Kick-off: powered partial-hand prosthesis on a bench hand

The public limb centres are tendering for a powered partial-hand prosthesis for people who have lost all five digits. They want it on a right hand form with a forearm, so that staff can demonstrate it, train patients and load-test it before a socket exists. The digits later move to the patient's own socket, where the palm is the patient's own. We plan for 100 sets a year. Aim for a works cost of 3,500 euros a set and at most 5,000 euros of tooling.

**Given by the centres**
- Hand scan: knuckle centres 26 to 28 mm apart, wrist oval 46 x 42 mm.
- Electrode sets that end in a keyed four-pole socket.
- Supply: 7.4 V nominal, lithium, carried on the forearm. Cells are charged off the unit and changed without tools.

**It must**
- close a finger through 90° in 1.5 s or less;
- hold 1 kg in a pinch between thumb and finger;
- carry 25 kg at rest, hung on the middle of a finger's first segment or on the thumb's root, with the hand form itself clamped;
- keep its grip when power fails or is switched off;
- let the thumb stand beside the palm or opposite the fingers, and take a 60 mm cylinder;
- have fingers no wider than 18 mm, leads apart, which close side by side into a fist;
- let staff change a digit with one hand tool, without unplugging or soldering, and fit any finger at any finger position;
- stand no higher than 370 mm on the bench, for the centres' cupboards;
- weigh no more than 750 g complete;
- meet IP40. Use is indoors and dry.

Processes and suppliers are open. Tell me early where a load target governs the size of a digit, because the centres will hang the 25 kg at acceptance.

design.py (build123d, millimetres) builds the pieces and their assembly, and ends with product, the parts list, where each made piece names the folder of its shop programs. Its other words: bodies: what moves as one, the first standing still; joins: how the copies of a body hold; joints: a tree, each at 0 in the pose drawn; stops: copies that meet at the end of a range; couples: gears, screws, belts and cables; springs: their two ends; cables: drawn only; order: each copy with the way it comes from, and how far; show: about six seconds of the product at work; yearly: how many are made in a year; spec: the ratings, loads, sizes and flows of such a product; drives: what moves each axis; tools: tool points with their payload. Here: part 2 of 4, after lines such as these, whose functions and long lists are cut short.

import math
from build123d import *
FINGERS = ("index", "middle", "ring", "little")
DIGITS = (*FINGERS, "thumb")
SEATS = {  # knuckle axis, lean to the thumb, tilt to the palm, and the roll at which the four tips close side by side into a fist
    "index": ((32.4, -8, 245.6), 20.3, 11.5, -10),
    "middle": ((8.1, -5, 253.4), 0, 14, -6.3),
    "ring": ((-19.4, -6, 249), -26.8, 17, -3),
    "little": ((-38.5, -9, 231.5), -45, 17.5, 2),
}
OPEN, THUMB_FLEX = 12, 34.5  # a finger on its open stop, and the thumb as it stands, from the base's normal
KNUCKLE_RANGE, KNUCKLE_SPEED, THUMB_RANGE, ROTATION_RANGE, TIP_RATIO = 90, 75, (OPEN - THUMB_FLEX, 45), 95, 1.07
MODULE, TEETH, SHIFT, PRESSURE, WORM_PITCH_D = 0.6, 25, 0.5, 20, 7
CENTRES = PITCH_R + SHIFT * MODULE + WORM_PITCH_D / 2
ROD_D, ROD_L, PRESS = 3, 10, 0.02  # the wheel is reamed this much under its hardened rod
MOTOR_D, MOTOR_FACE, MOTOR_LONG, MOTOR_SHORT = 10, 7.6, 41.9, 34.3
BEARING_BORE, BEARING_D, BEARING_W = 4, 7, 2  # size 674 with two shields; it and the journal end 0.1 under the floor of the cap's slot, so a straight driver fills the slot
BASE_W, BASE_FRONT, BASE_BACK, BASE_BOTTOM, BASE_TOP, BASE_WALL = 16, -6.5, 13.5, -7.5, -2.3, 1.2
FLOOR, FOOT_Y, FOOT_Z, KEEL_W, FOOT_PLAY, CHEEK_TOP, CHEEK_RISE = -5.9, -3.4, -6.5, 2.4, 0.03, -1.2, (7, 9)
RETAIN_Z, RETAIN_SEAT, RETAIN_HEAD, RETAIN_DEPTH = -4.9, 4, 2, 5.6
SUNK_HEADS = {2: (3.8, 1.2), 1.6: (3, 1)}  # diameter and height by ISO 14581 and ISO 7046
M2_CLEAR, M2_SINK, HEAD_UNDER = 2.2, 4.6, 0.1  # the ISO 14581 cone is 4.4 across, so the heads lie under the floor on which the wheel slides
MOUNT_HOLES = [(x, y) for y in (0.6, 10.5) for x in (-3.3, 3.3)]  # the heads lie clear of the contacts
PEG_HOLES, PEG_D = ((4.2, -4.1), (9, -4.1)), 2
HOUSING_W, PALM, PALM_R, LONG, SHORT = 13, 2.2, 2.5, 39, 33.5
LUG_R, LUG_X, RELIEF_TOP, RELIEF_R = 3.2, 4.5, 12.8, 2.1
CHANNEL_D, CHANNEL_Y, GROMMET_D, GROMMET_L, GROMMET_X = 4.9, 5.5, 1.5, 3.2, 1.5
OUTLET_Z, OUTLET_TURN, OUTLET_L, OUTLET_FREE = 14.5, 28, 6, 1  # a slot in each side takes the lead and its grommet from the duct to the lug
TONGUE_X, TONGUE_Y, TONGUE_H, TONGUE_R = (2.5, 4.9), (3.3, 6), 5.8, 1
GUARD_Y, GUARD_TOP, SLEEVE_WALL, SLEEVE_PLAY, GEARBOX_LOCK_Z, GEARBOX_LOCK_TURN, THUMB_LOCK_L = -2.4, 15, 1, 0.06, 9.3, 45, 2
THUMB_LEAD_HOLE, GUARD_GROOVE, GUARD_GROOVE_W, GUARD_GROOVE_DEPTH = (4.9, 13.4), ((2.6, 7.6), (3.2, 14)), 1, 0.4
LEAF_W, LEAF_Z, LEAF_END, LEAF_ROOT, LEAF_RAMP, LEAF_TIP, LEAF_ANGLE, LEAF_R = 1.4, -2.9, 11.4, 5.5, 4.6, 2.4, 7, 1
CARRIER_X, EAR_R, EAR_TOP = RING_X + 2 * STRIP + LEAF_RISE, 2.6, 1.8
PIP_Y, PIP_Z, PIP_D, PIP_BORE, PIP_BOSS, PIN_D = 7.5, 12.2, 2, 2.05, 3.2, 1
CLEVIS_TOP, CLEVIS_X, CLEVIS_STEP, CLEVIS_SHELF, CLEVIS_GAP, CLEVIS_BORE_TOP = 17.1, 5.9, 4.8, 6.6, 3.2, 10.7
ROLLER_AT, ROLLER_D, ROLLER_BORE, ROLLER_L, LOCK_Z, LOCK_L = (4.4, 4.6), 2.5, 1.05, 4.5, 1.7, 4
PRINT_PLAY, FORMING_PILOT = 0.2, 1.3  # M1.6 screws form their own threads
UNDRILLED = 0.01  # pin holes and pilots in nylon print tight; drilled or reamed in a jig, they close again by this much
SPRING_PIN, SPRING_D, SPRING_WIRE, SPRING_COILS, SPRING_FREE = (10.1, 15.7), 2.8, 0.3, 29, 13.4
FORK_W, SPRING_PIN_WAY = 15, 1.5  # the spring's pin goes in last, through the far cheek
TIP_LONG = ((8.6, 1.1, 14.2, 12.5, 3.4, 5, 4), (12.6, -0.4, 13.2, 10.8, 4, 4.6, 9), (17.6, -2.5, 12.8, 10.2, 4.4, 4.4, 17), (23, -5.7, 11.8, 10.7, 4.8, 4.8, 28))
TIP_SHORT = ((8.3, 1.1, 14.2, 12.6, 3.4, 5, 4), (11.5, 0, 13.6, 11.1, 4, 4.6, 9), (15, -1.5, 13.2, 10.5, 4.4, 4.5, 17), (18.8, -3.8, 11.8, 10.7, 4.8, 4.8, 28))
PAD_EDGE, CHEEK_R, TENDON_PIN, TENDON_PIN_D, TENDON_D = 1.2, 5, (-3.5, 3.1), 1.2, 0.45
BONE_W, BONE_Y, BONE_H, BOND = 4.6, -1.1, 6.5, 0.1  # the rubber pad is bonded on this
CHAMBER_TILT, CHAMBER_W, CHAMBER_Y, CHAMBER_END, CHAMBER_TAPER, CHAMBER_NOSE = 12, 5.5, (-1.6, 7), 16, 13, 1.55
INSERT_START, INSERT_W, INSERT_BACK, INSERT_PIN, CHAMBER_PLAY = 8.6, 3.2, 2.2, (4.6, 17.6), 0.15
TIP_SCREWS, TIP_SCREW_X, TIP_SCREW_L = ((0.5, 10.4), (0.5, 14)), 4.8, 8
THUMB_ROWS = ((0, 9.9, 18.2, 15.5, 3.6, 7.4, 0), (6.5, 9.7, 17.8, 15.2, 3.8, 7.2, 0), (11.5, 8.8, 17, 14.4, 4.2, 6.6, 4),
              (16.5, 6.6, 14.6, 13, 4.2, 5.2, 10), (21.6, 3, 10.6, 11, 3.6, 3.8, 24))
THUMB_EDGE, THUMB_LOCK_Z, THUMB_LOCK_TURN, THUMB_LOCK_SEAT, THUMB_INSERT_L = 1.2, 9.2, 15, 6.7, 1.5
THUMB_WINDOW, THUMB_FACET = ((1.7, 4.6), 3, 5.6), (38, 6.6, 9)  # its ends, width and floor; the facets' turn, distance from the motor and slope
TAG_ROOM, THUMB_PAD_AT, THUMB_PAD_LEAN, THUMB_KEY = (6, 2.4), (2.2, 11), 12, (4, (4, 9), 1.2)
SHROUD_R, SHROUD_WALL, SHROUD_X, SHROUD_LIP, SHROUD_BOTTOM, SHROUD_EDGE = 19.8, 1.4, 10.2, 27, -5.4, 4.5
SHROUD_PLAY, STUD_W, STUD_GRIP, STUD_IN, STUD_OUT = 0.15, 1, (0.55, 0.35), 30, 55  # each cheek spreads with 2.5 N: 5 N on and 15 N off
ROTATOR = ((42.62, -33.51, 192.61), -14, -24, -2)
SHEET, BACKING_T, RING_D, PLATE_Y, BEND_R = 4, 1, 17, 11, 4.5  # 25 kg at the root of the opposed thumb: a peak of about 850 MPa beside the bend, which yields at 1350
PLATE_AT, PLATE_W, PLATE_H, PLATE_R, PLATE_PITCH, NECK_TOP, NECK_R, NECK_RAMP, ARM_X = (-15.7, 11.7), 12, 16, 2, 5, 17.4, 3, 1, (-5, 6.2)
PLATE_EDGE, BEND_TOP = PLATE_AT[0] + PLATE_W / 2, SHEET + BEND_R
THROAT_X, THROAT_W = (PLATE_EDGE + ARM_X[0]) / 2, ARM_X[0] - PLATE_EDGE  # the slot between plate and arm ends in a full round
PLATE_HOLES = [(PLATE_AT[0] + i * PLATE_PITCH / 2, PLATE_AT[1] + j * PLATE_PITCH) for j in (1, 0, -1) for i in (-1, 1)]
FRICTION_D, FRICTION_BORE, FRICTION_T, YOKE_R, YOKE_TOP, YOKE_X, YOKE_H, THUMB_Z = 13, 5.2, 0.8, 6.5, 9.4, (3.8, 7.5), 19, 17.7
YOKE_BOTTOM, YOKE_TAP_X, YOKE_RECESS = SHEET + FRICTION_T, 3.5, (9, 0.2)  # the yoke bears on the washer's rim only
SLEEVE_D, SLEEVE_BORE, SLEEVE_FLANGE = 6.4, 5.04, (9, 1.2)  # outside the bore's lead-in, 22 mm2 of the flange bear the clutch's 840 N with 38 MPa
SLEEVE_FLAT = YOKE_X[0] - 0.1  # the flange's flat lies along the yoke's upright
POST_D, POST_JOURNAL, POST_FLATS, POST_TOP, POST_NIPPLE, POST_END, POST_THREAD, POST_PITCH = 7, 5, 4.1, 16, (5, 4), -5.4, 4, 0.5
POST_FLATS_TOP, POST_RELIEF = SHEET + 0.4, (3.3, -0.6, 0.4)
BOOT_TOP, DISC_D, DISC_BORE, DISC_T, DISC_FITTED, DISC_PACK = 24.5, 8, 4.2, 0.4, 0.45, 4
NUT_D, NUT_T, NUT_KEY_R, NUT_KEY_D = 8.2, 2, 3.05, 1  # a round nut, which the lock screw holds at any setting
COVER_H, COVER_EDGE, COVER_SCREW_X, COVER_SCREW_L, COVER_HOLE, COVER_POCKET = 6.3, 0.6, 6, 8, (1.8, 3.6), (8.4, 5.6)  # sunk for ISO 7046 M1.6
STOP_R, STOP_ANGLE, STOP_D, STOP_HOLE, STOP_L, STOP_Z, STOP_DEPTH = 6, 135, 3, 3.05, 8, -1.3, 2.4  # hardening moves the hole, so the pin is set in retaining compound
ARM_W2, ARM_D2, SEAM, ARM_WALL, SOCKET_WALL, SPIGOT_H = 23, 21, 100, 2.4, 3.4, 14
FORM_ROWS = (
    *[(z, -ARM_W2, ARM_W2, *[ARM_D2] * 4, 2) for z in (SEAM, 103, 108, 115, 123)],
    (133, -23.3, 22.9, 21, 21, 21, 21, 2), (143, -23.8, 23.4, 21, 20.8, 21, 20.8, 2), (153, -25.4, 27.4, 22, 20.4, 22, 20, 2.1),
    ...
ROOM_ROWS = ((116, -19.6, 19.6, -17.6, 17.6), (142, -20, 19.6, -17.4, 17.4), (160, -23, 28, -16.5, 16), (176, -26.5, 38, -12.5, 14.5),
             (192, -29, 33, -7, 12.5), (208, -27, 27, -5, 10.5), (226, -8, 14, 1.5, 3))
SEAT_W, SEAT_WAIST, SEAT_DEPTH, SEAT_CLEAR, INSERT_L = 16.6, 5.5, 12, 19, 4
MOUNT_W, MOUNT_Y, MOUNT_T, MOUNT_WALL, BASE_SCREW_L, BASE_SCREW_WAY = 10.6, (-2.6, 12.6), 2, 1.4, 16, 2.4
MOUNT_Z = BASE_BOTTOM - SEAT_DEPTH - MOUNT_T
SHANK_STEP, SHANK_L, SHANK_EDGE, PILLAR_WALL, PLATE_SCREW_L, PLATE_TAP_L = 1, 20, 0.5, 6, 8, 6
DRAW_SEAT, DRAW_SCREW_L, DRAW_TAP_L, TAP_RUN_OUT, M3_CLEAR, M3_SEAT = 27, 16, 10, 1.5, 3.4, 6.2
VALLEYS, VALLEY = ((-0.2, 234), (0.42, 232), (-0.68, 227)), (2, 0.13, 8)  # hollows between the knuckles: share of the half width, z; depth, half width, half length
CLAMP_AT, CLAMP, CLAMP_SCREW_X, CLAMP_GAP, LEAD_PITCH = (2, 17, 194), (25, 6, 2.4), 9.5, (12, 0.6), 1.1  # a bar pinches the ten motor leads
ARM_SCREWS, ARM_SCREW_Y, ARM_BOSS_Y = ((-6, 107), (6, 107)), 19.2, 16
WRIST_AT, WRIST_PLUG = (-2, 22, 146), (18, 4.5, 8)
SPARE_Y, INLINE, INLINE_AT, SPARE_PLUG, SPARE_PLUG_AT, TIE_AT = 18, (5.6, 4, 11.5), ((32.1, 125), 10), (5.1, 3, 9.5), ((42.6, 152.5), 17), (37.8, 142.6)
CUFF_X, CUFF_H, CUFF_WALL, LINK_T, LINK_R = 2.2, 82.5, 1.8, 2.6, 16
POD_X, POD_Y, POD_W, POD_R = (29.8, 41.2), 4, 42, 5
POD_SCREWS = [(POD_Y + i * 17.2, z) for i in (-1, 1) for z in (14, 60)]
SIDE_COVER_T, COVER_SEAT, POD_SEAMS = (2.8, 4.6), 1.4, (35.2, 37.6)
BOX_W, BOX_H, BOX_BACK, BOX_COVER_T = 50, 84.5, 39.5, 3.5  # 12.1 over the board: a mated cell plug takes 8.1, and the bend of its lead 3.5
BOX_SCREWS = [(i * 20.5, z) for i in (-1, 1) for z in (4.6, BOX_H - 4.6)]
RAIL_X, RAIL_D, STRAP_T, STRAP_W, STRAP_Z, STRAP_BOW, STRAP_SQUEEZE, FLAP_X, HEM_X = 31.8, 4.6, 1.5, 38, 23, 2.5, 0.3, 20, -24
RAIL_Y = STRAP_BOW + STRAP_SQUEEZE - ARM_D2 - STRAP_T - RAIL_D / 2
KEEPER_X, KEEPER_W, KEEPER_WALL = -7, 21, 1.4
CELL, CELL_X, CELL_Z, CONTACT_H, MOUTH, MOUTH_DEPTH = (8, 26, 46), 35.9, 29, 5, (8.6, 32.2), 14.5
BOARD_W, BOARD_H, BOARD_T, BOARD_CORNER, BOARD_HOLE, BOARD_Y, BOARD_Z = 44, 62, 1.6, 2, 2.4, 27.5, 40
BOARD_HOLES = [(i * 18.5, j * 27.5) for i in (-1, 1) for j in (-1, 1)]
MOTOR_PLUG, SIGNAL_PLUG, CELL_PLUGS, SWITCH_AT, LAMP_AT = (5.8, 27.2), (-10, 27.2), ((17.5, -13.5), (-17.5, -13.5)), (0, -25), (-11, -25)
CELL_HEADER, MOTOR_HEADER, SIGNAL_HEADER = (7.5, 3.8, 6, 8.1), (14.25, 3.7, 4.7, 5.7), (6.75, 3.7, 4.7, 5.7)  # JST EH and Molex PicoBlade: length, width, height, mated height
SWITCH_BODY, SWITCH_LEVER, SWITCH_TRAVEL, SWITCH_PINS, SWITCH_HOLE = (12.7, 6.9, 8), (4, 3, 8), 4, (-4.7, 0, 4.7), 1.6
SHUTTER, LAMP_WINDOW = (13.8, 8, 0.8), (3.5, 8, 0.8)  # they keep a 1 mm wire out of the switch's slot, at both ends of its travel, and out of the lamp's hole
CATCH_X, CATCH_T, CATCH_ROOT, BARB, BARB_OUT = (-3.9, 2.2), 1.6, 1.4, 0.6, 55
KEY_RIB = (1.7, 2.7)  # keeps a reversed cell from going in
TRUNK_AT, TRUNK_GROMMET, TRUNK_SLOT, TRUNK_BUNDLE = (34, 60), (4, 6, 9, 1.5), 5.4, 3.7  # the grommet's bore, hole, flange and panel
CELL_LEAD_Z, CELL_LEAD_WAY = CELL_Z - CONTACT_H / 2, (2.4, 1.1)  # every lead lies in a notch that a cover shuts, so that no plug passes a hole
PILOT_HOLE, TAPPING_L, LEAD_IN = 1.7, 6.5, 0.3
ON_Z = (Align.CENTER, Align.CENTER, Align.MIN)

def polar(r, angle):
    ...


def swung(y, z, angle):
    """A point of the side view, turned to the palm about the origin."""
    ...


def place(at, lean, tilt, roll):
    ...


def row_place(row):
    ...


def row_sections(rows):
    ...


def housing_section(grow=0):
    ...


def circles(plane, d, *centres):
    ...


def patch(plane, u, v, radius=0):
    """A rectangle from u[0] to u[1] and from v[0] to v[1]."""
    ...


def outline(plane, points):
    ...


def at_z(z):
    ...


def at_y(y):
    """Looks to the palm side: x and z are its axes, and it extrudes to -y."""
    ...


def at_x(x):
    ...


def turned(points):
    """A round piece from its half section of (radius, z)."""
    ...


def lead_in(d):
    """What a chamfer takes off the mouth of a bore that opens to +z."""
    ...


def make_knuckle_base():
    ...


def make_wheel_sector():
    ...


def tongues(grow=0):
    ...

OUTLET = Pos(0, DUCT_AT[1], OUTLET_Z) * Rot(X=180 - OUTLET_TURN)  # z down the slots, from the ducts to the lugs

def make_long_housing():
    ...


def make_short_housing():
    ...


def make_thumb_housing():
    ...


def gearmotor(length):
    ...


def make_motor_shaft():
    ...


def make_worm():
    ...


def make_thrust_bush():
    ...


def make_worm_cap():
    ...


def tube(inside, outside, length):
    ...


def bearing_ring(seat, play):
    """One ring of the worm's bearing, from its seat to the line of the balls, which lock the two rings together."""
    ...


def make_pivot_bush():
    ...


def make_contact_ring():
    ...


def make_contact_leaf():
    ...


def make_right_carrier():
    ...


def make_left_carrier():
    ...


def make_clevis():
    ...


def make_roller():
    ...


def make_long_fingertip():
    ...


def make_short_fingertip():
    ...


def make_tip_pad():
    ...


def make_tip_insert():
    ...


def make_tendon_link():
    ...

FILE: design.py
SPRING_ENDS = (Vector(0, SPRING_PIN[0] - PIP_Y, SPRING_PIN[1] - PIP_Z), Vector(0, *swung(*INSERT_PIN, CHAMBER_TILT)))
SPRING_FITTED = (SPRING_ENDS[1] - SPRING_ENDS[0]).length + PIN_D  # the hooks bear on the far sides of their pins


def make_return_spring():
    return tube(SPRING_D - 2 * SPRING_WIRE, SPRING_D, SPRING_FITTED)


# ---------------------------------------------------------------- thumb

def make_thumb_sleeve():
    with BuildPart() as sleeve:
        extrude(housing_section(SLEEVE_PLAY + SLEEVE_WALL), LONG - GUARD_TOP, dir=(0, 0, 1))
        extrude(housing_section(SLEEVE_PLAY), LONG, dir=(0, 0, 1), mode=Mode.SUBTRACT)
    return sleeve.part


THUMB_LOCK = Pos(0, CENTRES, THUMB_LOCK_Z) * Rot(Z=THUMB_LOCK_TURN) * Rot(Y=90) * Rot(Z=180)  # z out of the thumb's near side, x along the thumb
THUMB_PAD = Pos(0, *THUMB_PAD_AT) * Rot(X=90 - THUMB_PAD_LEAN)  # z out of the thumb's palm side, y along the thumb


def thumb_body():
    """The outside of the thumb's tip and its pad together."""
    turn, distance, slope = THUMB_FACET
    with BuildPart() as body:
        loft(row_sections(THUMB_ROWS))
        fillet(body.faces().filter_by(GeomType.PLANE).sort_by(Axis.Z)[-1].edges(), THUMB_EDGE)
        for s in (-1, 1):
            facet = Pos(0, CENTRES, THUMB_LOCK_Z) * Rot(Z=s * turn) * Pos(0, distance) * Rot(X=slope - 90)
            extrude(facet * patch(Plane.XY, (-8, 8), (-15, 15)), 5, mode=Mode.SUBTRACT)
    return body.part


def thumb_key(grow=0):
    wide, (start, end), _ = THUMB_KEY
    return patch(Plane.XY, (-wide / 2 - grow, wide / 2 + grow), (start - grow, end + grow), 1 + grow)


def pad_room():
    """What the pad takes of the thumb's tip, in the pad's frame."""
    return patch(Plane.XY, (-10, 10), (0, 20))


def make_thumb_tip():
    (near, far), wide, floor = THUMB_WINDOW
    with BuildPart() as tip:
        add(thumb_body())
        extrude(THUMB_PAD * pad_room(), 12, mode=Mode.SUBTRACT)
        extrude(THUMB_PAD * thumb_key(), THUMB_KEY[2])
        extrude(circles(Plane.XY, MOTOR_D + PRINT_PLAY, (0, CENTRES)), CLEVIS_BORE_TOP, mode=Mode.SUBTRACT)
        add(Pos(0, CENTRES) * Rot(X=180) * lead_in(MOTOR_D + PRINT_PLAY), mode=Mode.SUBTRACT)
        extrude(circles(Plane.XY, TAG_ROOM[0], (0, CENTRES)), CLEVIS_BORE_TOP + TAG_ROOM[1], mode=Mode.SUBTRACT)  # the tags stop at any angle
        extrude(patch(Plane.XY, (-3, 3), (4.4, CENTRES + 1.4), 1.5), CLEVIS_BORE_TOP + 3.6, mode=Mode.SUBTRACT)  # room for the leads
        extrude(tongues(PRINT_PLAY), TONGUE_H + 0.1, dir=(0, 0, 1), mode=Mode.SUBTRACT)
        extrude(circles(Plane.YZ, PIN_D - UNDRILLED, ROLLER_AT), 10, both=True, mode=Mode.SUBTRACT)
        extrude(THUMB_LOCK * circles(Plane.XY, 2.6), 10, mode=Mode.SUBTRACT)
        extrude(THUMB_LOCK * patch(at_z(THUMB_LOCK_SEAT), (-near, far), (-wide / 2, wide / 2), 0.4), 4, mode=Mode.SUBTRACT)
        extrude(THUMB_LOCK * patch(at_z(floor), (near + 0.5, far), (-wide / 2, wide / 2), 0.4), 4, mode=Mode.SUBTRACT)
    return tip.part


def make_thumb_pad():
    with BuildPart() as pad:
        add(THUMB_PAD.inverse() * thumb_body())
        extrude(pad_room(), 12, mode=Mode.INTERSECT)
        extrude(thumb_key(BOND), THUMB_KEY[2] + BOND, mode=Mode.SUBTRACT)
    return pad.part


def make_thumb_shroud():
    inside = BASE_W / 2 + SHROUD_PLAY
    with BuildPart() as room:
        extrude(circles(Plane.YZ, 2 * (SHROUD_R - SHROUD_WALL)), inside, both=True)
        fillet(room.edges().filter_by(GeomType.CIRCLE), SHROUD_EDGE - SHROUD_WALL)
    with BuildPart() as shroud:
        extrude(circles(Plane.YZ, 2 * SHROUD_R), SHROUD_X, both=True)
        fillet(shroud.edges().filter_by(GeomType.CIRCLE), SHROUD_EDGE)
        add(room.part, mode=Mode.SUBTRACT)
        with BuildSketch(Plane.YZ):
            Circle(LUG_R)
            Polygon(polar(LUG_R, 230), (3.5, SHROUD_BOTTOM), (25, SHROUD_BOTTOM), polar(25, SHROUD_LIP - 2), polar(SHROUD_R, SHROUD_LIP), (4.5, LUG_R + 0.3),
                    polar(LUG_R, 95), align=None)
        extrude(amount=SHROUD_X + 1, both=True, mode=Mode.INTERSECT)
        for s in (-1, 1):
            for (y, z), grip in zip(PEG_HOLES, STUD_GRIP):  # ramped studs snap into the base
                ramp, catch = (1 / math.tan(math.radians(angle)) for angle in (STUD_IN, STUD_OUT))
                high, crest = grip + SHROUD_PLAY, y + math.sqrt(PEG_D ** 2 - STUD_W ** 2) / 2 - 0.05 - grip * catch
                stud = [(inside, crest + high * catch), (inside - high, crest), (inside - high, crest - 0.15), (inside, crest - 0.15 - high * ramp)]
                extrude(outline(at_z(z), [(s * u, v) for u, v in stud]), STUD_W / 2, both=True)
            extrude(patch(at_x(s * inside), (-LUG_R - 1, -1), (-LUG_R, 0.5)), s * 0.8, mode=Mode.SUBTRACT)  # a fingernail lifts the cheek here
    return shroud.part


def yoke_plan():
    with BuildSketch() as plan:
        Circle(YOKE_R)
        add(patch(Plane.XY, (0, YOKE_X[1]), (-YOKE_R, YOKE_R)))
    return plan.sketch


def yoke_relief():
    """The arc in which the stop pin runs; its ends are the two stops."""
    with BuildSketch() as relief:
        with BuildLine():
            arc = CenterArc((0, 0), STOP_R, STOP_ANGLE, ROTATION_RANGE)
        SlotArc(arc, STOP_D + 0.1)
    return relief.sketch


YOKE_HOLES = [(x, THUMB_Z - y) for x, y in MOUNT_HOLES]


def make_thumb_yoke():
    with BuildPart() as yoke:
        extrude(Pos(0, 0, YOKE_BOTTOM) * yoke_plan(), YOKE_TOP - YOKE_BOTTOM, dir=(0, 0, 1))
        extrude(patch(at_z(YOKE_TOP), YOKE_X, (-YOKE_R, YOKE_R)), YOKE_H - YOKE_TOP)
        extrude(Pos(0, 0, YOKE_BOTTOM) * yoke_relief(), STOP_DEPTH, dir=(0, 0, 1), mode=Mode.SUBTRACT)
        extrude(circles(at_z(YOKE_BOTTOM), YOKE_RECESS[0]), YOKE_RECESS[1], mode=Mode.SUBTRACT)
        extrude(circles(Plane.XY, SLEEVE_D), YOKE_TOP, mode=Mode.SUBTRACT)
        add(Pos(0, 0, YOKE_TOP) * lead_in(SLEEVE_D), mode=Mode.SUBTRACT)
        extrude(circles(at_x(YOKE_TAP_X), 2, *YOKE_HOLES), 10, mode=Mode.SUBTRACT)
        extrude(circles(at_x(YOKE_TAP_X), 1.6, *YOKE_HOLES), -1, mode=Mode.SUBTRACT)
    return yoke.part


def yoke_bush_outside():
    r, end = SLEEVE_D / 2 + 0.012, YOKE_BOTTOM - YOKE_TOP + 0.3
    return [(SLEEVE_FLANGE[0] / 2, SLEEVE_FLANGE[1]), (SLEEVE_FLANGE[0] / 2, 0), (r, 0), (r, end + 0.4), (r - 0.15, end)]


def make_yoke_bush():
    side, r = yoke_bush_outside(), SLEEVE_BORE / 2
    with BuildPart() as bush:
        revolve(outline(Plane.XZ, side + [(r, side[-1][1]), (r, side[0][1])]), Axis.Z)
        split(bisect_by=at_x(SLEEVE_FLAT), keep=Keep.BOTTOM)
    return bush.part


def post_outside():
    """From the threaded end up to the nipple that carries the boot."""
    shoulder, head, top = POST_RELIEF[2], YOKE_TOP + SLEEVE_FLANGE[1], POST_TOP + POST_NIPPLE[1]
    return [(POST_THREAD / 2 - 0.4, POST_END), (POST_THREAD / 2, POST_END + 0.4), (POST_THREAD / 2, shoulder), (POST_JOURNAL / 2 - 0.2, shoulder),
            (POST_JOURNAL / 2, shoulder + 0.2), (POST_JOURNAL / 2, head), (POST_D / 2, head), (POST_D / 2, POST_TOP), (POST_NIPPLE[0] / 2, POST_TOP), (POST_NIPPLE[0] / 2, top)]


def make_thumb_post():
    side = post_outside()
    with BuildPart() as post:
        revolve(outline(Plane.XZ, [(0, side[0][1]), *side, (0, side[-1][1])]), Axis.Z)
        revolve(patch(Plane.XZ, (POST_RELIEF[0] / 2, POST_JOURNAL), POST_RELIEF[1:]), Axis.Z, mode=Mode.SUBTRACT)
        for s in (-1, 1):
            extrude(patch(Plane.XY, (s * POST_FLATS / 2, s * 4), (-4, 4)), POST_FLATS_TOP, mode=Mode.SUBTRACT)  # keyed in the anchor
    return post.part


def make_friction_washer():
    with BuildPart() as washer:
        add(tube(FRICTION_BORE, FRICTION_D, FRICTION_T))
        extrude(circles(Plane.XY, STOP_D + 0.2, polar(STOP_R, STOP_ANGLE)), FRICTION_T, mode=Mode.SUBTRACT)  # the stop pin keeps it from turning
    return washer.part


def make_clutch_nut():
    with BuildPart() as nut:
        add(tube(POST_THREAD, NUT_D, NUT_T))
        extrude(circles(Plane.XY, NUT_KEY_D, (-NUT_KEY_R, 0), (NUT_KEY_R, 0)), NUT_T, mode=Mode.SUBTRACT)  # for a pin key
    return nut.part


def make_disc_spring():
    cone = DISC_FITTED - DISC_T
    return turned([(DISC_BORE / 2, 0), (DISC_D / 2, cone), (DISC_D / 2, DISC_FITTED), (DISC_BORE / 2, DISC_T)])


def make_lead_boot():
    with BuildPart() as boot:
        with Locations((0, 0, POST_TOP)):
            Cylinder(POST_D / 2, BOOT_TOP - POST_TOP, align=ON_Z)
        fillet(boot.edges().sort_by(Axis.Z)[-1], 2.5)
        extrude(circles(at_z(POST_TOP), POST_NIPPLE[0] + 0.1), POST_NIPPLE[1] + 0.05, mode=Mode.SUBTRACT)
    return boot.part


def plate_outline(grow=0):
    with BuildSketch() as plate:
        with Locations(PLATE_AT):
            RectangleRounded(PLATE_W + 2 * grow, PLATE_H + 2 * grow, PLATE_R + grow)
    return plate.sketch


def anchor_throat():
    with BuildSketch() as throat:
        SlotArc(Edge.make_line((THROAT_X, -SHEET), (THROAT_X, BEND_TOP - THROAT_W / 2)), THROAT_W)
    return throat.sketch


def anchor_face():
    """The upright part of the anchor as seen from the palm side: plate, neck and arm."""
    left, low, high, ramp = PLATE_EDGE - PLATE_W, PLATE_AT[1] - PLATE_H / 2, PLATE_AT[1] + PLATE_H / 2, PLATE_EDGE - NECK_RAMP
    corners = [(ARM_X[1], NECK_TOP), (ramp + high - NECK_TOP, NECK_TOP), (ramp, high), (left, high), (left, low), (PLATE_EDGE, low)]
    with BuildSketch() as face:
        with BuildLine():
            edge = Polyline((THROAT_X, BEND_TOP), (ARM_X[1], BEND_TOP), *corners, (PLATE_EDGE, BEND_TOP - THROAT_W / 2))
            TangentArc(edge @ 1, edge @ 0, tangent=(0, 1))
        make_face()
        for corner, radius in zip(corners, (2 * PLATE_R, NECK_R, *[PLATE_R] * 4)):
            fillet(face.vertices().sort_by_distance(corner)[0], radius)
    return face.sketch


def anchor_ring():
    with BuildSketch() as key:
        Circle(POST_JOURNAL / 2 + 0.1)
        Rectangle(POST_FLATS + 0.2, 8, mode=Mode.INTERSECT)
    with BuildSketch() as ring:
        Circle(RING_D / 2)
        add(patch(Plane.XY, ARM_X, (0, PLATE_Y)))
        add(patch(Plane.XY, (-10, 10), (PLATE_Y - BEND_R, 15)), mode=Mode.SUBTRACT)
        add(key.sketch, mode=Mode.SUBTRACT)
    return ring.sketch


def make_anchor_plate():
    with BuildPart() as anchor:
        with BuildSketch(at_x(THROAT_X)):
            with Locations((PLATE_Y - BEND_R, BEND_TOP)):
                Circle(BEND_TOP)
                Circle(BEND_R, mode=Mode.SUBTRACT)
                Rectangle(9, 9, align=(Align.MIN, Align.MAX), mode=Mode.INTERSECT)
        extrude(amount=ARM_X[1] - THROAT_X)
        extrude(Plane.XZ * anchor_throat(), PLATE_Y + SHEET, dir=(0, 1, 0), mode=Mode.SUBTRACT)
        extrude(anchor_ring(), SHEET, dir=(0, 0, 1))
        extrude(at_y(PLATE_Y) * anchor_face(), SHEET, dir=(0, 1, 0))
        extrude(circles(at_y(PLATE_Y), M2_CLEAR, *PLATE_HOLES), -SHEET, mode=Mode.SUBTRACT)
        extrude(circles(Plane.XY, 1.6, (-COVER_SCREW_X, 0), (COVER_SCREW_X, 0)), SHEET, mode=Mode.SUBTRACT)
        extrude(circles(Plane.XY, STOP_HOLE, polar(STOP_R, STOP_ANGLE)), SHEET, mode=Mode.SUBTRACT)
    return anchor.part


def make_backing_plate():
    with BuildPart() as plate:
        extrude(plate_outline(), BACKING_T, dir=(0, 0, 1))
        extrude(plate_outline(-SHANK_STEP), SHANK_L, dir=(0, 0, -1))
        chamfer(plate.edges().group_by(Axis.Z)[0], SHANK_EDGE)
        for d, run_out in ((2, 0), (1.6, TAP_RUN_OUT)):
            extrude(circles(at_z(BACKING_T), d, *PLATE_HOLES), -PLATE_TAP_L - run_out, mode=Mode.SUBTRACT)
        for d, run_out in ((3, 0), (2.5, TAP_RUN_OUT)):
            extrude(circles(at_z(-SHANK_L), d, PLATE_AT), DRAW_TAP_L + run_out, mode=Mode.SUBTRACT)
    return plate.part


PACK_H = DISC_FITTED + (DISC_PACK - 1) * DISC_T
NUT_Z, NUT_LOCK_Z = -2 * PACK_H - NUT_T, -2 * PACK_H - 0.7


def make_rotator_cap():
    r = STOP_D / 2 + 0.05
    with BuildPart() as cap:
        extrude(circles(Plane.XY, RING_D), -COVER_H)
        fillet(cap.edges().sort_by(Axis.Z)[0], COVER_EDGE)
        extrude(circles(Plane.XY, COVER_POCKET[0]), -COVER_POCKET[1], mode=Mode.SUBTRACT)
        with Locations(*[Pos(s * COVER_SCREW_X, 0, -COVER_H) * Rot(X=180) for s in (-1, 1)]):
            CounterSinkHole(COVER_HOLE[0] / 2, COVER_HOLE[1] / 2, COVER_H, 90)
        extrude(Rot(Z=STOP_ANGLE) * patch(Plane.XY, (0, STOP_R + r), (-r, r), 1), STOP_Z - 0.2, mode=Mode.SUBTRACT)  # in this slot the stop pin clocks the cap
        extrude(circles(Plane.XZ, 2, (0, NUT_LOCK_Z)), RING_D, mode=Mode.SUBTRACT)
    return cap.part


# ---------------------------------------------------------------- where the digits stand

ROTATOR_AT = place(*ROTATOR)
BASE = {name: place(*seat) for name, seat in SEATS.items()}
BASE["thumb"] = ROTATOR_AT * Location(Plane((YOKE_X[1] - BASE_BOTTOM, 0, THUMB_Z), x_dir=(0, -1, 0), z_dir=(1, 0, 0)))
FLEX = {name: THUMB_FLEX if name == "thumb" else OPEN for name in DIGITS}
LENGTH = {name: SHORT if name in ("ring", "little") else LONG for name in DIGITS}
MOTOR_L = {name: MOTOR_SHORT if LENGTH[name] == SHORT else MOTOR_LONG for name in DIGITS}
LINK = {name: BASE[name] * Rot(X=FLEX[name]) for name in DIGITS}
GROMMET = {(name, s): Pos(s * GROMMET_X, *THUMB_LEAD_HOLE) * Rot(Y=s * 90) if name == "thumb" else OUTLET * Pos(s * (LUG_X + GROMMET_D / 2), 0, OUTLET_FREE)
           for name in DIGITS for s in (1, -1)}  # in the housing's frame
AXIS = {name: LINK[name] * Pos(0, CENTRES, 0) for name in DIGITS}
WORM = {name: AXIS[name] * Rot(Z=TEETH * FLEX[name] + 90) for name in DIGITS}  # the thread lies in the wheel's gaps
END = {name: LINK[name] * Pos(0, 0, LENGTH[name]) for name in DIGITS}
TIP = {name: END[name] * Pos(0, PIP_Y, PIP_Z) for name in FINGERS}
CHAMBER = {name: TIP[name] * Rot(X=CHAMBER_TILT) for name in FINGERS}
PAD = {name: TIP[name] * row_place((TIP_LONG if LENGTH[name] == LONG else TIP_SHORT)[-1]) for name in FINGERS}
PLATE_SEAT = ROTATOR_AT * Pos(0, PLATE_Y + SHEET + BACKING_T, 0) * Rot(X=90)
CUFF = Pos(CUFF_X, 0, 0)
BOARD = CUFF * Pos(0, BOARD_Y, BOARD_Z) * Rot(Z=180) * Rot(X=90)
SWITCH = BOARD * Pos(*SWITCH_AT, BOARD_T)
MOTOR_SOCKET, SIGNAL_SOCKET = (BOARD * Pos(*at, BOARD_T) for at in (MOTOR_PLUG, SIGNAL_PLUG))
CELL_SOCKETS = [BOARD * Pos(*at, BOARD_T) * Rot(Z=90) for at in CELL_PLUGS]
CLAMP_SEAT = Pos(*CLAMP_AT) * Rot(X=-90)
TRUNK = CUFF * Pos(-BOX_W / 2, *TRUNK_AT) * Rot(Y=-90)
WRIST = Pos(WRIST_AT[0], WRIST_AT[1] + WRIST_PLUG[1] / 2, WRIST_AT[2])
INLINE_PLACE, SPARE_PLACE = (Pos(x, SPARE_Y, z) * Rot(Y=lean) for (x, z), lean in (INLINE_AT, SPARE_PLUG_AT))


# ---------------------------------------------------------------- hand form and forearm

def valley_depth(u, z):
    """How far the hollows between the knuckles sink the palm."""
    depth, width, length = VALLEY
    return sum(depth * math.exp(-((u - middle) / width) ** 2 - ((z - height) / length) ** 2) for middle, height in VALLEYS)

def form_section(z, left, right, heel, hollow, mound, back, fullness):
    points = []
    for k in range(24):
        c, s = polar(1, 15 * k + 90)
        u, v = (math.copysign(abs(w) ** (2 / fullness), w) for w in (c, s))
        blend = math.sin(math.pi / 2 * min(abs(u) / 0.7, 1)) ** 2
        depth = back if v > 0 else hollow + blend * ((mound if u > 0 else heel) - hollow)
        points.append(((left + right) / 2 + u * (right - left) / 2, v * depth, z))
    plain = Edge.make_spline(points, periodic=True, parameters=list(range(25))).geom_adaptor()
    steps = sorted({*range(25), *(k / 2 for k in range(18, 30)), *(k / 6 for k in range(66, 78))})  # closer across the palm
    points = [Vector(plain.Value(step)) for step in steps[:-1]]
    points = [at + Vector(0, valley_depth((2 * at.X - left - right) / (right - left), z)) if at.Y < 0 else at for at in points]
    return Face(Wire([Edge.make_spline(points, periodic=True, parameters=steps)]))


def oval(z, left, right, front, back):
    with BuildSketch(at_z(z)) as section:
        with Locations(((left + right) / 2, (front + back) / 2)):
            Ellipse((right - left) / 2, (back - front) / 2)
    return section.sketch


def arm_oval(z, inset=0):
    return oval(z, inset - ARM_W2, ARM_W2 - inset, inset - ARM_D2, ARM_D2 - inset)


def clamp_outline():
    return patch(Plane.XY, (-CLAMP[0] / 2, CLAMP[0] / 2), (-CLAMP[1] / 2, CLAMP[1] / 2), 2)


def make_lead_clamp():
    wide, gap = CLAMP_GAP
    with BuildPart() as bar:
        extrude(clamp_outline(), CLAMP[2])
        fillet(bar.faces().sort_by(Axis.Z)[-1].edges(), 0.6)
        extrude(patch(Plane.XY, (-wide / 2, wide / 2), (-CLAMP[1], CLAMP[1])), gap, mode=Mode.SUBTRACT)
        extrude(circles(Plane.XY, 2.4, (-CLAMP_SCREW_X, 0), (CLAMP_SCREW_X, 0)), CLAMP[2], mode=Mode.SUBTRACT)
    return bar.part


def mounting_outline():
    return patch(Plane.XY, (-MOUNT_W / 2, MOUNT_W / 2), MOUNT_Y, 1)


def make_mounting_plate():
    with BuildPart() as plate:
        extrude(mounting_outline(), MOUNT_T)
        extrude(circles(Plane.XY, 2, *MOUNT_HOLES), MOUNT_T, mode=Mode.SUBTRACT)
    return plate.part


def make_hand_form():
    half, clamp_screws = SEAT_W / 2, [(s * CLAMP_SCREW_X, 0) for s in (-1, 1)]
    slot, boss = MOUNT_W / 2 + PRINT_PLAY, MOUNT_W / 2 + PRINT_PLAY + MOUNT_WALL
    with BuildPart() as room:
        loft([arm_oval(SEAM, SOCKET_WALL), *[oval(*row) for row in ROOM_ROWS]], ruled=True)
        for x in (0, PILLAR_WALL):  # the pillar runs into the side wall
            extrude(PLATE_SEAT * Pos(x, 0) * plate_outline(PILLAR_WALL), -2 * SHANK_L, mode=Mode.SUBTRACT)
    with BuildPart() as form:
        loft([form_section(*row) for row in FORM_ROWS])
        for name in FINGERS:  # a flat seat on a ridge for each knuckle base
            top = patch(at_z(BASE_BOTTOM + 0.5), (-half, half), (BASE_FRONT - 0.3, BASE_BACK + 0.3), 1)
            waist = patch(at_z(BASE_BOTTOM - SEAT_WAIST), (0.7 - half, half - 1.1), (BASE_FRONT - 0.4, BASE_BACK + 0.1), 3)
            root = patch(at_z(BASE_BOTTOM - SEAT_DEPTH), (1.5 - half, half - 2.5), (BASE_FRONT - 0.5, BASE_BACK - 4.5), 4)
            loft([BASE[name] * section for section in (root, waist, top)])
            loft([BASE[name] * patch(at_z(z), (-boss, boss), (2, back), 1)  # a rib round the rear screws and the slot
                  for z, back in ((MOUNT_Z - 10, BASE_BACK - 6), (MOUNT_Z - 3, BASE_BACK), (BASE_BOTTOM - 1, BASE_BACK))], ruled=True)
        for name in FINGERS:
            extrude(BASE[name] * patch(at_z(BASE_BOTTOM), (-SEAT_CLEAR / 2, SEAT_CLEAR / 2), (-30, 35)), 30, mode=Mode.SUBTRACT)
        loft([PLATE_SEAT * Pos(0, 0, z) * plate_outline(grow) for z, grow in ((-8, 4.5), (0.5, 1.2))])
        loft([PLATE_SEAT * Pos(0, 0, z) * plate_outline(grow) for z, grow in ((0, 1.6), (10, 10))], mode=Mode.SUBTRACT)
        extrude(patch(at_y(WRIST_AT[1]), (WRIST_AT[0] - WRIST_PLUG[0] / 2, WRIST_AT[0] + WRIST_PLUG[0] / 2), (WRIST_AT[2], WRIST_AT[2] + WRIST_PLUG[2]), 1), 4, taper=-30)
        extrude(CLAMP_SEAT * clamp_outline(), -3.5, taper=-30)
        add(room.part, mode=Mode.SUBTRACT)
        for name in FINGERS:
            extrude(BASE[name] * circles(at_z(BASE_BOTTOM), BASE_SCREW_WAY, *MOUNT_HOLES), 0.5 - BASE_SCREW_L, mode=Mode.SUBTRACT)
            extrude(BASE[name] * patch(at_z(MOUNT_Z + MOUNT_T), (-slot, slot), (MOUNT_Y[0], BASE_BACK + 5)), -MOUNT_T - 2 * PRINT_PLAY, mode=Mode.SUBTRACT)
        extrude(PLATE_SEAT * plate_outline(PRINT_PLAY - SHANK_STEP), -SHANK_L - PRINT_PLAY, mode=Mode.SUBTRACT)
        extrude(PLATE_SEAT * circles(Plane.XY, M3_CLEAR, PLATE_AT), -DRAW_SEAT, mode=Mode.SUBTRACT)
        extrude(PLATE_SEAT * circles(at_z(-DRAW_SEAT), M3_SEAT, PLATE_AT), -10, mode=Mode.SUBTRACT)
        extrude(CLAMP_SEAT * circles(Plane.XY, PILOT_HOLE, *clamp_screws), -8, mode=Mode.SUBTRACT)
        extrude(circles(at_y(ARM_SCREW_Y), M3_SEAT, *ARM_SCREWS), -4, mode=Mode.SUBTRACT)
        extrude(circles(at_y(ARM_SCREW_Y), M3_CLEAR, *ARM_SCREWS), 5, mode=Mode.SUBTRACT)
    return form.part


def make_forearm():
    inset = SOCKET_WALL + PRINT_PLAY
    with BuildPart() as arm:
        loft([arm_oval(0), arm_oval(SEAM - 0.6), arm_oval(SEAM, 0.6)], ruled=True)
        loft([arm_oval(SEAM, inset), arm_oval(SEAM + SPIGOT_H - 1, inset), arm_oval(SEAM + SPIGOT_H, inset + 0.8)], ruled=True)
        loft([arm_oval(ARM_WALL, ARM_WALL), arm_oval(SEAM - 14, ARM_WALL), oval(SEAM - 2, -17, 17, -15, 11), oval(SEAM + SPIGOT_H, -17, 17, -15, 11)], ruled=True, mode=Mode.SUBTRACT)
        extrude(circles(at_y(ARM_BOSS_Y), 4, *ARM_SCREWS), 7, both=True, mode=Mode.SUBTRACT)
    return arm.part


# ---------------------------------------------------------------- cuff

def cell_lead_way(plane, span):
    return patch(plane, span, (CELL_LEAD_Z - CELL_LEAD_WAY[0] / 2, CELL_LEAD_Z + CELL_LEAD_WAY[0] / 2))


def make_cuff_frame():
    wall, front, rear = CUFF_WALL, POD_Y - POD_W / 2, POD_Y + POD_W / 2
    with BuildPart() as rail:  # the strap turns round it
        Cylinder(RAIL_D / 2, CUFF_H - 2.5, align=ON_Z)
        fillet(rail.edges().filter_by(GeomType.CIRCLE).sort_by(Axis.Z)[-1], 1.8)
    with BuildPart() as half:
        with BuildSketch():  # the springy link round the back of the forearm
            add(patch(Plane.XY, (-POD_X[0] - LINK_T, POD_X[0] + LINK_T), (-40, ARM_D2 + LINK_T), LINK_R + LINK_T))
            add(patch(Plane.XY, (-POD_X[0], POD_X[0]), (-45, ARM_D2), LINK_R), mode=Mode.SUBTRACT)
            add(patch(Plane.XY, (0, 50), (0, 40)), mode=Mode.INTERSECT)
        extrude(amount=BOX_H)
        extrude(outline(Plane.XZ, [(BOX_W / 2, BOX_H), (POD_X[0], CUFF_H), (40, CUFF_H), (40, BOX_H + 1), (BOX_W / 2, BOX_H + 1)]), 40, both=True, mode=Mode.SUBTRACT)
        extrude(patch(at_x(POD_X[0]), (front, rear), (0, CUFF_H), POD_R), POD_X[1] - POD_X[0])
        add(Pos(RAIL_X, RAIL_Y) * rail.part)
        for low, high, back in ((0, STRAP_Z - 0.5, front + POD_R), (STRAP_Z + STRAP_W + 0.5, CUFF_H - 5, front + 1)):
            extrude(patch(at_z(low), (RAIL_X - 1.2, RAIL_X + 2), (RAIL_Y, back)), high - low)
        extrude(patch(at_x(POD_X[1]), (front + wall, rear - wall), (wall, CUFF_H - MOUTH_DEPTH), POD_R - wall), POD_X[0] + wall - POD_X[1], mode=Mode.SUBTRACT)
        extrude(circles(at_x(POD_X[1]), 5.4, *POD_SCREWS), POD_X[0] + 1 - POD_X[1])
        extrude(circles(at_x(POD_X[1]), PILOT_HOLE, *POD_SCREWS), -7, mode=Mode.SUBTRACT)
        extrude(patch(at_x(POD_X[0] + 1), (POD_Y - 9, POD_Y + 9), (CELL_Z - CONTACT_H - 2, CELL_Z - CONTACT_H)), POD_X[1] - POD_X[0] - 1.5)  # shelf for the contacts
        for y in (POD_Y - CELL[1] / 2 - 1.5, POD_Y + CELL[1] / 2 + 0.3):
            extrude(patch(at_x(POD_X[0] + 1), (y, y + 1.2), (CELL_Z + 2, CELL_Z + 26)), 8)  # guides for the cell
        extrude(patch(at_z(CUFF_H), (CELL_X - MOUTH[0] / 2, CELL_X + MOUTH[0] / 2), (POD_Y - MOUTH[1] / 2, POD_Y + MOUTH[1] / 2)), -MOUTH_DEPTH - 1, mode=Mode.SUBTRACT)
        for s in (-1, 1):
            x, y = CELL_X + MOUTH[0] / 2, MOUTH[1] / 2
            extrude(patch(at_z(CUFF_H), (x - KEY_RIB[0], x), (POD_Y + s * (y - KEY_RIB[1]), POD_Y + s * y)), -MOUTH_DEPTH)
        extrude(cell_lead_way(at_x(POD_X[1]), (rear - 3, rear + 1)), -CELL_LEAD_WAY[1], mode=Mode.SUBTRACT)
        for x in POD_SEAMS:
            extrude(patch(at_y(front), (x - 0.3, x + 0.3), (POD_R, CUFF_H - POD_R)), -0.5, mode=Mode.SUBTRACT)
    with BuildPart() as frame:
        add(half.part)
        mirror(about=Plane.YZ)
        extrude(patch(at_y(ARM_D2), (-BOX_W / 2, BOX_W / 2), (0, BOX_H), POD_R), ARM_D2 - BOX_BACK)
        extrude(patch(at_y(BOX_BACK), (wall - BOX_W / 2, BOX_W / 2 - wall), (wall, BOX_H - wall), POD_R - wall), BOX_BACK - ARM_D2 - wall, mode=Mode.SUBTRACT)
        extrude(circles(at_y(BOX_BACK), 6, *BOX_SCREWS), BOX_BACK - ARM_D2 - 1)
        extrude(circles(at_y(BOX_BACK), PILOT_HOLE, *BOX_SCREWS), 7, mode=Mode.SUBTRACT)
        posts = [(x, BOARD_Z + z) for x, z in BOARD_HOLES]
        extrude(circles(at_y(BOARD_Y), 5, *posts), BOARD_Y - ARM_D2 - 1)
        extrude(circles(at_y(BOARD_Y), PILOT_HOLE, *posts), BOARD_Y - ARM_D2 - 0.8, mode=Mode.SUBTRACT)
        (y, z), (_, hole, flange, panel) = TRUNK_AT, TRUNK_GROMMET
        extrude(circles(at_x(-BOX_W / 2), hole, TRUNK_AT), wall, mode=Mode.SUBTRACT)
        extrude(patch(at_x(-BOX_W / 2), (y, BOX_BACK + 1), (z - TRUNK_SLOT / 2, z + TRUNK_SLOT / 2)), wall, mode=Mode.SUBTRACT)
        extrude(patch(at_x(panel - BOX_W / 2), (y - flange / 2 - 0.3, BOX_BACK + 2), (z - flange / 2 - 0.3, z + flange / 2 + 0.3), 1), 0.5, mode=Mode.SUBTRACT)
    return frame.part


def make_side_cover():
    edge, crown = SIDE_COVER_T
    with BuildPart() as cover:
        with BuildSketch(Plane.XZ):
            with BuildLine():
                Polyline((edge, -1), (0, -1), (0, CUFF_H + 1), (edge, CUFF_H + 1))
                ThreePointArc((edge, CUFF_H + 1), (crown, CUFF_H / 2), (edge, -1))
            make_face()
        extrude(amount=POD_W, both=True)
        extrude(patch(Plane.YZ, (-POD_W / 2, POD_W / 2), (0, CUFF_H - 0.5), POD_R), 6, mode=Mode.INTERSECT)
        fillet(cover.faces().sort_by(Axis.X)[-1].edges(), 1.8)
        extrude(patch(Plane.YZ, (-14, 14), (6, CUFF_H - 10), 3), 1.2, mode=Mode.SUBTRACT)
        holes = [(y - POD_Y, z) for y, z in POD_SCREWS]
        for s in (-1, 1):
            extrude(patch(at_y(s * POD_W / 2), (1, 1.6), (8, CUFF_H - 8)), 0.5, both=True, mode=Mode.SUBTRACT)
        extrude(circles(at_x(COVER_SEAT), 4.5, *holes), 5, mode=Mode.SUBTRACT)
        extrude(circles(Plane.YZ, 2.4, *holes), 5, mode=Mode.SUBTRACT)
    return cover.part


def make_back_cover():
    with BuildPart() as cover:
        extrude(patch(Plane.XZ, (-BOX_W / 2, BOX_W / 2), (0, BOX_H), POD_R), -BOX_COVER_T)
        fillet(cover.faces().sort_by(Axis.Y)[-1].edges(), 1.5)
        extrude(patch(Plane.XZ, (CUFF_WALL - BOX_W / 2, BOX_W / 2 - CUFF_WALL), (8, BOX_H - 8), 3), CUFF_WALL - BOX_COVER_T, mode=Mode.SUBTRACT)
        extrude(circles(at_y(COVER_SEAT), 4.5, *BOX_SCREWS), -5, mode=Mode.SUBTRACT)
        extrude(circles(Plane.XZ, 2.4, *BOX_SCREWS), -5, mode=Mode.SUBTRACT)
        long, wide, z = (SWITCH_LEVER[0] + SWITCH_TRAVEL + 1) / 2, (SWITCH_LEVER[1] + 1) / 2, BOARD_Z + SWITCH_AT[1]
        extrude(patch(Plane.XZ, (-long, long), (z - wide, z + wide), 0.5), -5, mode=Mode.SUBTRACT)
        extrude(circles(Plane.XZ, 2.5, (-LAMP_AT[0], BOARD_Z + LAMP_AT[1])), -5, mode=Mode.SUBTRACT)
        extrude(cell_lead_way(Plane.XZ, (-BOX_W, BOX_W)), -CELL_LEAD_WAY[1], mode=Mode.SUBTRACT)
        y, z, half = TRUNK_AT[0] - BOX_BACK, TRUNK_AT[1], TRUNK_SLOT / 2 - PRINT_PLAY
        with BuildSketch(at_x(0.1 - BOX_W / 2)):  # a tongue shuts the slot over the grommet
            add(patch(Plane.XY, (y + 2, 0), (z - half, z + half)))
            add(circles(Plane.XY, TRUNK_GROMMET[1], (y, z)), mode=Mode.SUBTRACT)
        extrude(amount=TRUNK_GROMMET[3] - 0.2)
    return cover.part


def make_battery_cap():
    """About the middle of the pod's mouth; x points away from the forearm."""
    drop, half = CUFF_H - CELL_Z - CELL[2], MOUTH[1] / 2
    with BuildPart() as cap:
        extrude(patch(Plane.XY, (-MOUTH[0] / 2 - 1, MOUTH[0] / 2 + 0.6), (-half - 1, half + 1), 2), 0.9)
        extrude(patch(Plane.XY, (-CELL[0] / 2, CELL[0] / 2), (1 - CELL[1] / 2, CELL[1] / 2 - 1), 1), -drop)
        for s in (-1, 1):  # catches: 22 degrees in
            face, end, slope = half - 0.15, -MOUTH_DEPTH - 2.7, math.tan(math.radians(90 - BARB_OUT))
            arm = [(face, 0), (face, 0.15 * slope - MOUTH_DEPTH), (half + BARB, -MOUTH_DEPTH - BARB * slope), (half - 0.3, end), (face - 1, end), (face - CATCH_T, -MOUTH_DEPTH),
                   (face - CATCH_T, -CATCH_ROOT - 0.4), (face - CATCH_T - 0.4, -CATCH_ROOT), (0, -CATCH_ROOT), (0, 0)]
            extrude(outline(at_x(CATCH_X[0]), [(s * y, z) for y, z in arm]), CATCH_X[1] - CATCH_X[0], dir=(1, 0, 0))
        with BuildSketch(Plane.XZ):  # the pull tab flares out from the cuff's edge
            with BuildLine():
                Polyline((-7.5, 3.4), (-5.2, 0.5), (-2.5, 0.5))
                RadiusArc((-2.5, 0.5), (2.6, 2.2), 5)
                Polyline((2.6, 2.2), (3.8, 6), (-2.6, 7.4))
                RadiusArc((-2.6, 7.4), (-7.5, 3.4), 7)
            make_face()
            fillet(vertices().filter_by(lambda v: v.Y > 2), 0.9)
        extrude(amount=4, both=True)
    return cap.part


def make_battery():
    with BuildPart() as cell:
        extrude(patch(Plane.XY, (-CELL[0] / 2, CELL[0] / 2), (-CELL[1] / 2, CELL[1] / 2), 1.5), CELL[2])
    return cell.part


def block(size, radius=0.5):
    with BuildPart() as body:
        Box(*size, align=ON_Z)
        fillet(body.edges().filter_by(Axis.Z), radius)
    return body.part


def make_strap():
    front = RAIL_Y - RAIL_D / 2 - STRAP_T
    with BuildPart() as strap:
        with BuildSketch():
            for r, mode in ((RAIL_D / 2 + STRAP_T, Mode.ADD), (RAIL_D / 2, Mode.SUBTRACT)):
                with BuildLine():  # round both rails, the inner run drawn tight over the forearm
                    Line((-RAIL_X, RAIL_Y - r), (RAIL_X, RAIL_Y - r))
                    ThreePointArc((RAIL_X, RAIL_Y + r), (0, RAIL_Y + r - STRAP_BOW), (-RAIL_X, RAIL_Y + r))
                    for s in (-1, 1):
                        CenterArc((s * RAIL_X, RAIL_Y), r, -90 * s, 180)
                make_face(mode=mode)
            with BuildLine():  # the free end, laid over and round the pod's edge
                for radius in (6, 6 + STRAP_T):
                    run = Line((FLAP_X, front + 6 - radius), (RAIL_X + 0.5, front + 6 - radius))
                    JernArc(run @ 1, (1, 0), radius, 90)
                Line((FLAP_X, front), (FLAP_X, front - STRAP_T))
                Line((RAIL_X + 6.5, front + 6), (RAIL_X + 6.5 + STRAP_T, front + 6))
            make_face()
            add(patch(Plane.XY, (-RAIL_X - 1, HEM_X), (front - STRAP_T, front + STRAP_T / 2), 0.6))  # the fixed end, sewn back
        extrude(amount=STRAP_W)
    return strap.part


def make_strap_keeper():
    half, high = STRAP_T / 2 + 0.1, STRAP_W / 2 + 0.2
    with BuildPart() as keeper:
        extrude(patch(Plane.YZ, (-half - KEEPER_WALL - 0.4, half + KEEPER_WALL), (-high - KEEPER_WALL, high + KEEPER_WALL), 1), KEEPER_W / 2, both=True)
        extrude(patch(Plane.YZ, (-half, half), (-high, high)), KEEPER_W, both=True, mode=Mode.SUBTRACT)
        extrude(patch(Plane.XZ, (-KEEPER_W, KEEPER_W), (4 - high, high - 4)), -5, mode=Mode.SUBTRACT)  # open behind, to take the strap
        extrude(patch(at_y(-half - KEEPER_WALL), (1.6 - KEEPER_W / 2, 2.6 - KEEPER_W / 2), (1 - high, high - 1)), 1, mode=Mode.SUBTRACT)
        extrude(patch(at_y(-half - KEEPER_WALL), (1.6 - KEEPER_W / 2, KEEPER_W / 2), (high - 2, high - 1)), 1, mode=Mode.SUBTRACT)
    return keeper.part


def make_controller_board():
    with BuildPart() as board:
        extrude(patch(Plane.XY, (-BOARD_W / 2, BOARD_W / 2), (-BOARD_H / 2, BOARD_H / 2), BOARD_CORNER), BOARD_T)
        extrude(circles(Plane.XY, BOARD_HOLE, *BOARD_HOLES), BOARD_T, mode=Mode.SUBTRACT)
        extrude(circles(Plane.XY, SWITCH_HOLE, *[(SWITCH_AT[0] + x, SWITCH_AT[1]) for x in SWITCH_PINS]), BOARD_T, mode=Mode.SUBTRACT)
    return board.part


def make_switch_body():
    with BuildPart() as body:
        Box(*SWITCH_BODY, align=ON_Z)
        with Locations((0, 0, SWITCH_BODY[2])):
            Box(SWITCH_LEVER[0] + SWITCH_TRAVEL + 0.2, SWITCH_LEVER[1] + 0.2, 2, mode=Mode.SUBTRACT)
        with Locations(*[(x, 0, -1.2) for x in SWITCH_PINS]):
            Box(1.2, 0.4, 4)
    return body.part


def make_switch_shutter():
    """A plate on the switch's lever, under the cover's slot."""
    (long, wide, thick), (lever_x, lever_y, _) = SHUTTER, SWITCH_LEVER
    with BuildPart() as shutter:
        extrude(patch(Plane.XY, (-long / 2, long / 2), (-wide / 2, wide / 2), 0.5), thick)
        extrude(patch(Plane.XY, (-lever_x / 2, lever_x / 2), (-lever_y / 2, lever_y / 2)), thick, mode=Mode.SUBTRACT)
    return shutter.part


def make_lamp_window():
    return block(LAMP_WINDOW)


def header(size):
    length, width, height, _ = size
    with BuildPart() as body:
        Box(length, width, height, align=ON_Z)
        extrude(patch(at_z(1.5), (0.5 - length / 2, length / 2 - 0.5), (0.5 - width / 2, width / 2 - 0.5)), height, mode=Mode.SUBTRACT)
    return body.part


def header_plug(size):
    length, width, height, mated = size
    with BuildPart() as body:
        extrude(patch(at_z(1.5), (0.55 - length / 2, length / 2 - 0.55), (0.55 - width / 2, width / 2 - 0.55)), height - 1.5)
        extrude(patch(at_z(height), (-length / 2, length / 2), (0.3 - width / 2, width / 2 - 0.3)), mated - height)
    return body.part


def make_inline_connector():
    with BuildPart() as body:
        Box(*INLINE, align=ON_Z)
        chamfer(body.edges().filter_by(Axis.Z, reverse=True), 0.8)
    return body.part


def make_electrode_plug():
    with BuildPart() as plug:
        Box(SPARE_PLUG[0], SPARE_PLUG[1], SPARE_PLUG[2] - 2.5, align=ON_Z)
        chamfer(plug.edges().group_by(Axis.Z)[0], 0.9)
        with GridLocations(1.27, 1, 4, 1):
            Box(0.6, 0.6, SPARE_PLUG[2], align=ON_Z)
    return plug.part


def cable_tie(bundle, head):
    with BuildPart() as tie:
        Cylinder(bundle / 2 + 0.6, 2.5)
        with Locations(head):
            Box(3.4, 2.6, 3.8)
        Hole(bundle / 2)
    return tie.part


def make_trunk_grommet():
    bore, hole, flange, panel = TRUNK_GROMMET
    with BuildPart() as grommet:
        with Locations((0, 0, panel / 2), (0, 0, -1.5 * panel)):
            Cylinder(flange / 2, panel)
        fillet(grommet.edges(), 0.4 * panel)
        with Locations((0, 0, -panel / 2)):
            Cylinder(hole / 2, panel)
        Hole(bore / 2)
    return grommet.part


# ---------------------------------------------------------------- standard parts

def screw(d, length, head, socket):
    """head: (radius, z) from the shank up to the top; socket: across flats and depth."""
    top = head[-1][1]
    with BuildPart() as body:
        revolve(outline(Plane.XZ, [(0, -length), (0.38 * d, -length), (d / 2, 0.12 * d - length), *head, (0, top)]), Axis.Z)
        with BuildSketch(at_z(top)):
            RegularPolygon(socket[0] / 2, 6, major_radius=False)
        extrude(amount=-socket[1], mode=Mode.SUBTRACT)
    return body.part


def cap_screw(length):  # ISO 4762 M2
    return screw(2, length, [(1, 0), (1.9, 0), (1.9, 1.8), (1.75, 2)], (1.5, 1.1))


def sunk_screw(d, length):  # ISO 14581 and ISO 7046
    head, height = SUNK_HEADS[d]
    return screw(d, length, [(d / 2, -height), (head / 2, (head - d) / 2 - height), (head / 2, 0)], (0.62 * d, 0.42 * d))


def button_screw(length):  # ISO 7380 M3
    return screw(3, length, [(1.5, 0), (2.85, 0), (2.85, 0.35), (2.3, 1.1), (1.3, 1.65)], (2, 1.05))


def set_screw(d, length):  # ISO 4026
    return screw(d, length, [(d / 2, 0)], (0.45 * d, 0.78))


def tapping_screw(length):
    return screw(2.2, length, [(1.1, 0), (2.1, 0), (2.1, 1.05), (1.4, 1.8)], (1.6, 1))


def dowel(d, length):  # ISO 2338
    return turned([(0, 0), (0.4 * d, 0), (d / 2, 0.1 * d), (d / 2, length - 0.1 * d), (0.4 * d, length), (0, length)])


def coiled_pin(d, length):  # ISO 8750
    with BuildPart() as pin:
        add(dowel(d, length))
        Hole(0.28 * d)
    return pin.part


def heat_insert(d, length=INSERT_L):
    return turned([(d / 2, 0), (d / 2 + 0.5, 0), (d / 2 + 0.5, -length), (d / 2, -length)])


def across(frame, y, z, length):
    """A pin along a frame's x, centred on the digit."""
    return frame * Pos(-length / 2, y, z) * Rot(Y=90)


if __name__ == "__main__":
    SIDES = (1, -1)
    base, wheel, worm, shaft, thrust, cap = make_knuckle_base(), make_wheel_sector(), make_worm(), make_motor_shaft(), make_thrust_bush(), make_worm_cap()
    bush, ring, leaf, right_ear, left_ear = make_pivot_bush(), make_contact_ring(), make_contact_leaf(), make_right_carrier(), make_left_carrier()
    long_housing, short_housing, long_motor, short_motor = make_long_housing(), make_short_housing(), gearmotor(MOTOR_LONG), gearmotor(MOTOR_SHORT)
    clevis, roller, long_tip, short_tip, pad, insert = make_clevis(), make_roller(), make_long_fingertip(), make_short_fingertip(), make_tip_pad(), make_tip_insert()
    spring, side_cover, battery_cap, battery, contacts = make_return_spring(), make_side_cover(), make_battery_cap(), make_battery(), block((CELL[0], 14, CONTACT_H))
    inner_ring, outer_ring, disc = bearing_ring(BEARING_BORE, -0.01), bearing_ring(BEARING_D, 0.01), make_disc_spring()
    mounting, m3_insert, digit_screw, plate_screw = make_mounting_plate(), heat_insert(3), cap_screw(6), cap_screw(PLATE_SCREW_L)
    base_screw, yoke_screw, tip_screw, cap_screws = sunk_screw(2, BASE_SCREW_L), sunk_screw(2, 4), sunk_screw(1.6, TIP_SCREW_L), sunk_screw(1.6, COVER_SCREW_L)
    lock_screw, thumb_lock, cover_screw = set_screw(1.6, LOCK_L), set_screw(1.6, THUMB_LOCK_L), tapping_screw(TAPPING_L)
    arm_screw = button_screw(8)
    rod, middle_rod, clevis_pin, pins = dowel(ROD_D, ROD_L), dowel(PIP_D, FORK_W), dowel(PIN_D, 12), {length: coiled_pin(PIN_D, length) for length in (5, 10)}
    cell_socket, cell_plug = header(CELL_HEADER), header_plug(CELL_HEADER)
    tendon_pin, tendon_link, grommet = coiled_pin(TENDON_PIN_D, 14), make_tendon_link(), tube(0.6, GROMMET_D - 0.05, GROMMET_L)
    LARGE, SMALL = ("index", "middle"), ("ring", "little")
    hook = Location(Plane(SPRING_ENDS[0], z_dir=SPRING_ENDS[1] - SPRING_ENDS[0])) * Pos(0, 0, -PIN_D / 2)
    pods = [CUFF * Pos(0, POD_Y, 0) * Rot(Z=turn) for turn in (0, 180)]
    assembly = Compound(children=[
        Location() * make_forearm(),  # Forearm-1
        Location() * make_hand_form(),  # Hand form-1
        *[Pos(x, ARM_BOSS_Y, z) * Rot(X=-90) * m3_insert for x, z in ARM_SCREWS],  # Forearm insert
        *[Pos(x, ARM_SCREW_Y, z) * Rot(X=-90) * arm_screw for x, z in ARM_SCREWS],  # Forearm screw
        *[BASE[n] * Pos(0, 0, MOUNT_Z) * mounting for n in FINGERS],  # Mounting plate
        *[BASE[n] * base for n in DIGITS],  # Knuckle base
        *[BASE[n] * Pos(x, y, FLOOR - HEAD_UNDER) * base_screw for n in FINGERS for x, y in MOUNT_HOLES],  # Base screw
        *[BASE["thumb"] * Pos(x, y, FLOOR - HEAD_UNDER) * yoke_screw for x, y in MOUNT_HOLES],  # Yoke screw
        *[BASE[n] * right_ear for n in DIGITS],  # Right carrier
        *[BASE[n] * left_ear for n in DIGITS],  # Left carrier
        *[BASE[n] * Location(Plane((s * CARRIER_X, LEAF_END, LEAF_Z), x_dir=(0, -1, 0), z_dir=(-s, 0, 0))) * leaf for n in DIGITS for s in SIDES],  # Contact leaf
        *[BASE[n] * wheel for n in DIGITS],  # Wheel sector
        *[BASE[n] * Pos(0, BASE_FRONT + RETAIN_HEAD, RETAIN_Z) * Rot(X=90) * digit_screw for n in DIGITS],  # Digit screw
        *[across(BASE[n], 0, 0, ROD_L) * rod for n in DIGITS],  # Knuckle rod
        *[LINK[n] * long_housing for n in LARGE],  # Long housing
        *[LINK[n] * short_housing for n in SMALL],  # Short housing
        LINK["thumb"] * make_thumb_housing(),  # Thumb housing-1
        *[LINK[n] * Pos(s * LUG_X, 0, 0) * Rot(Y=s * 90) * bush for n in DIGITS for s in SIDES],  # Pivot bush
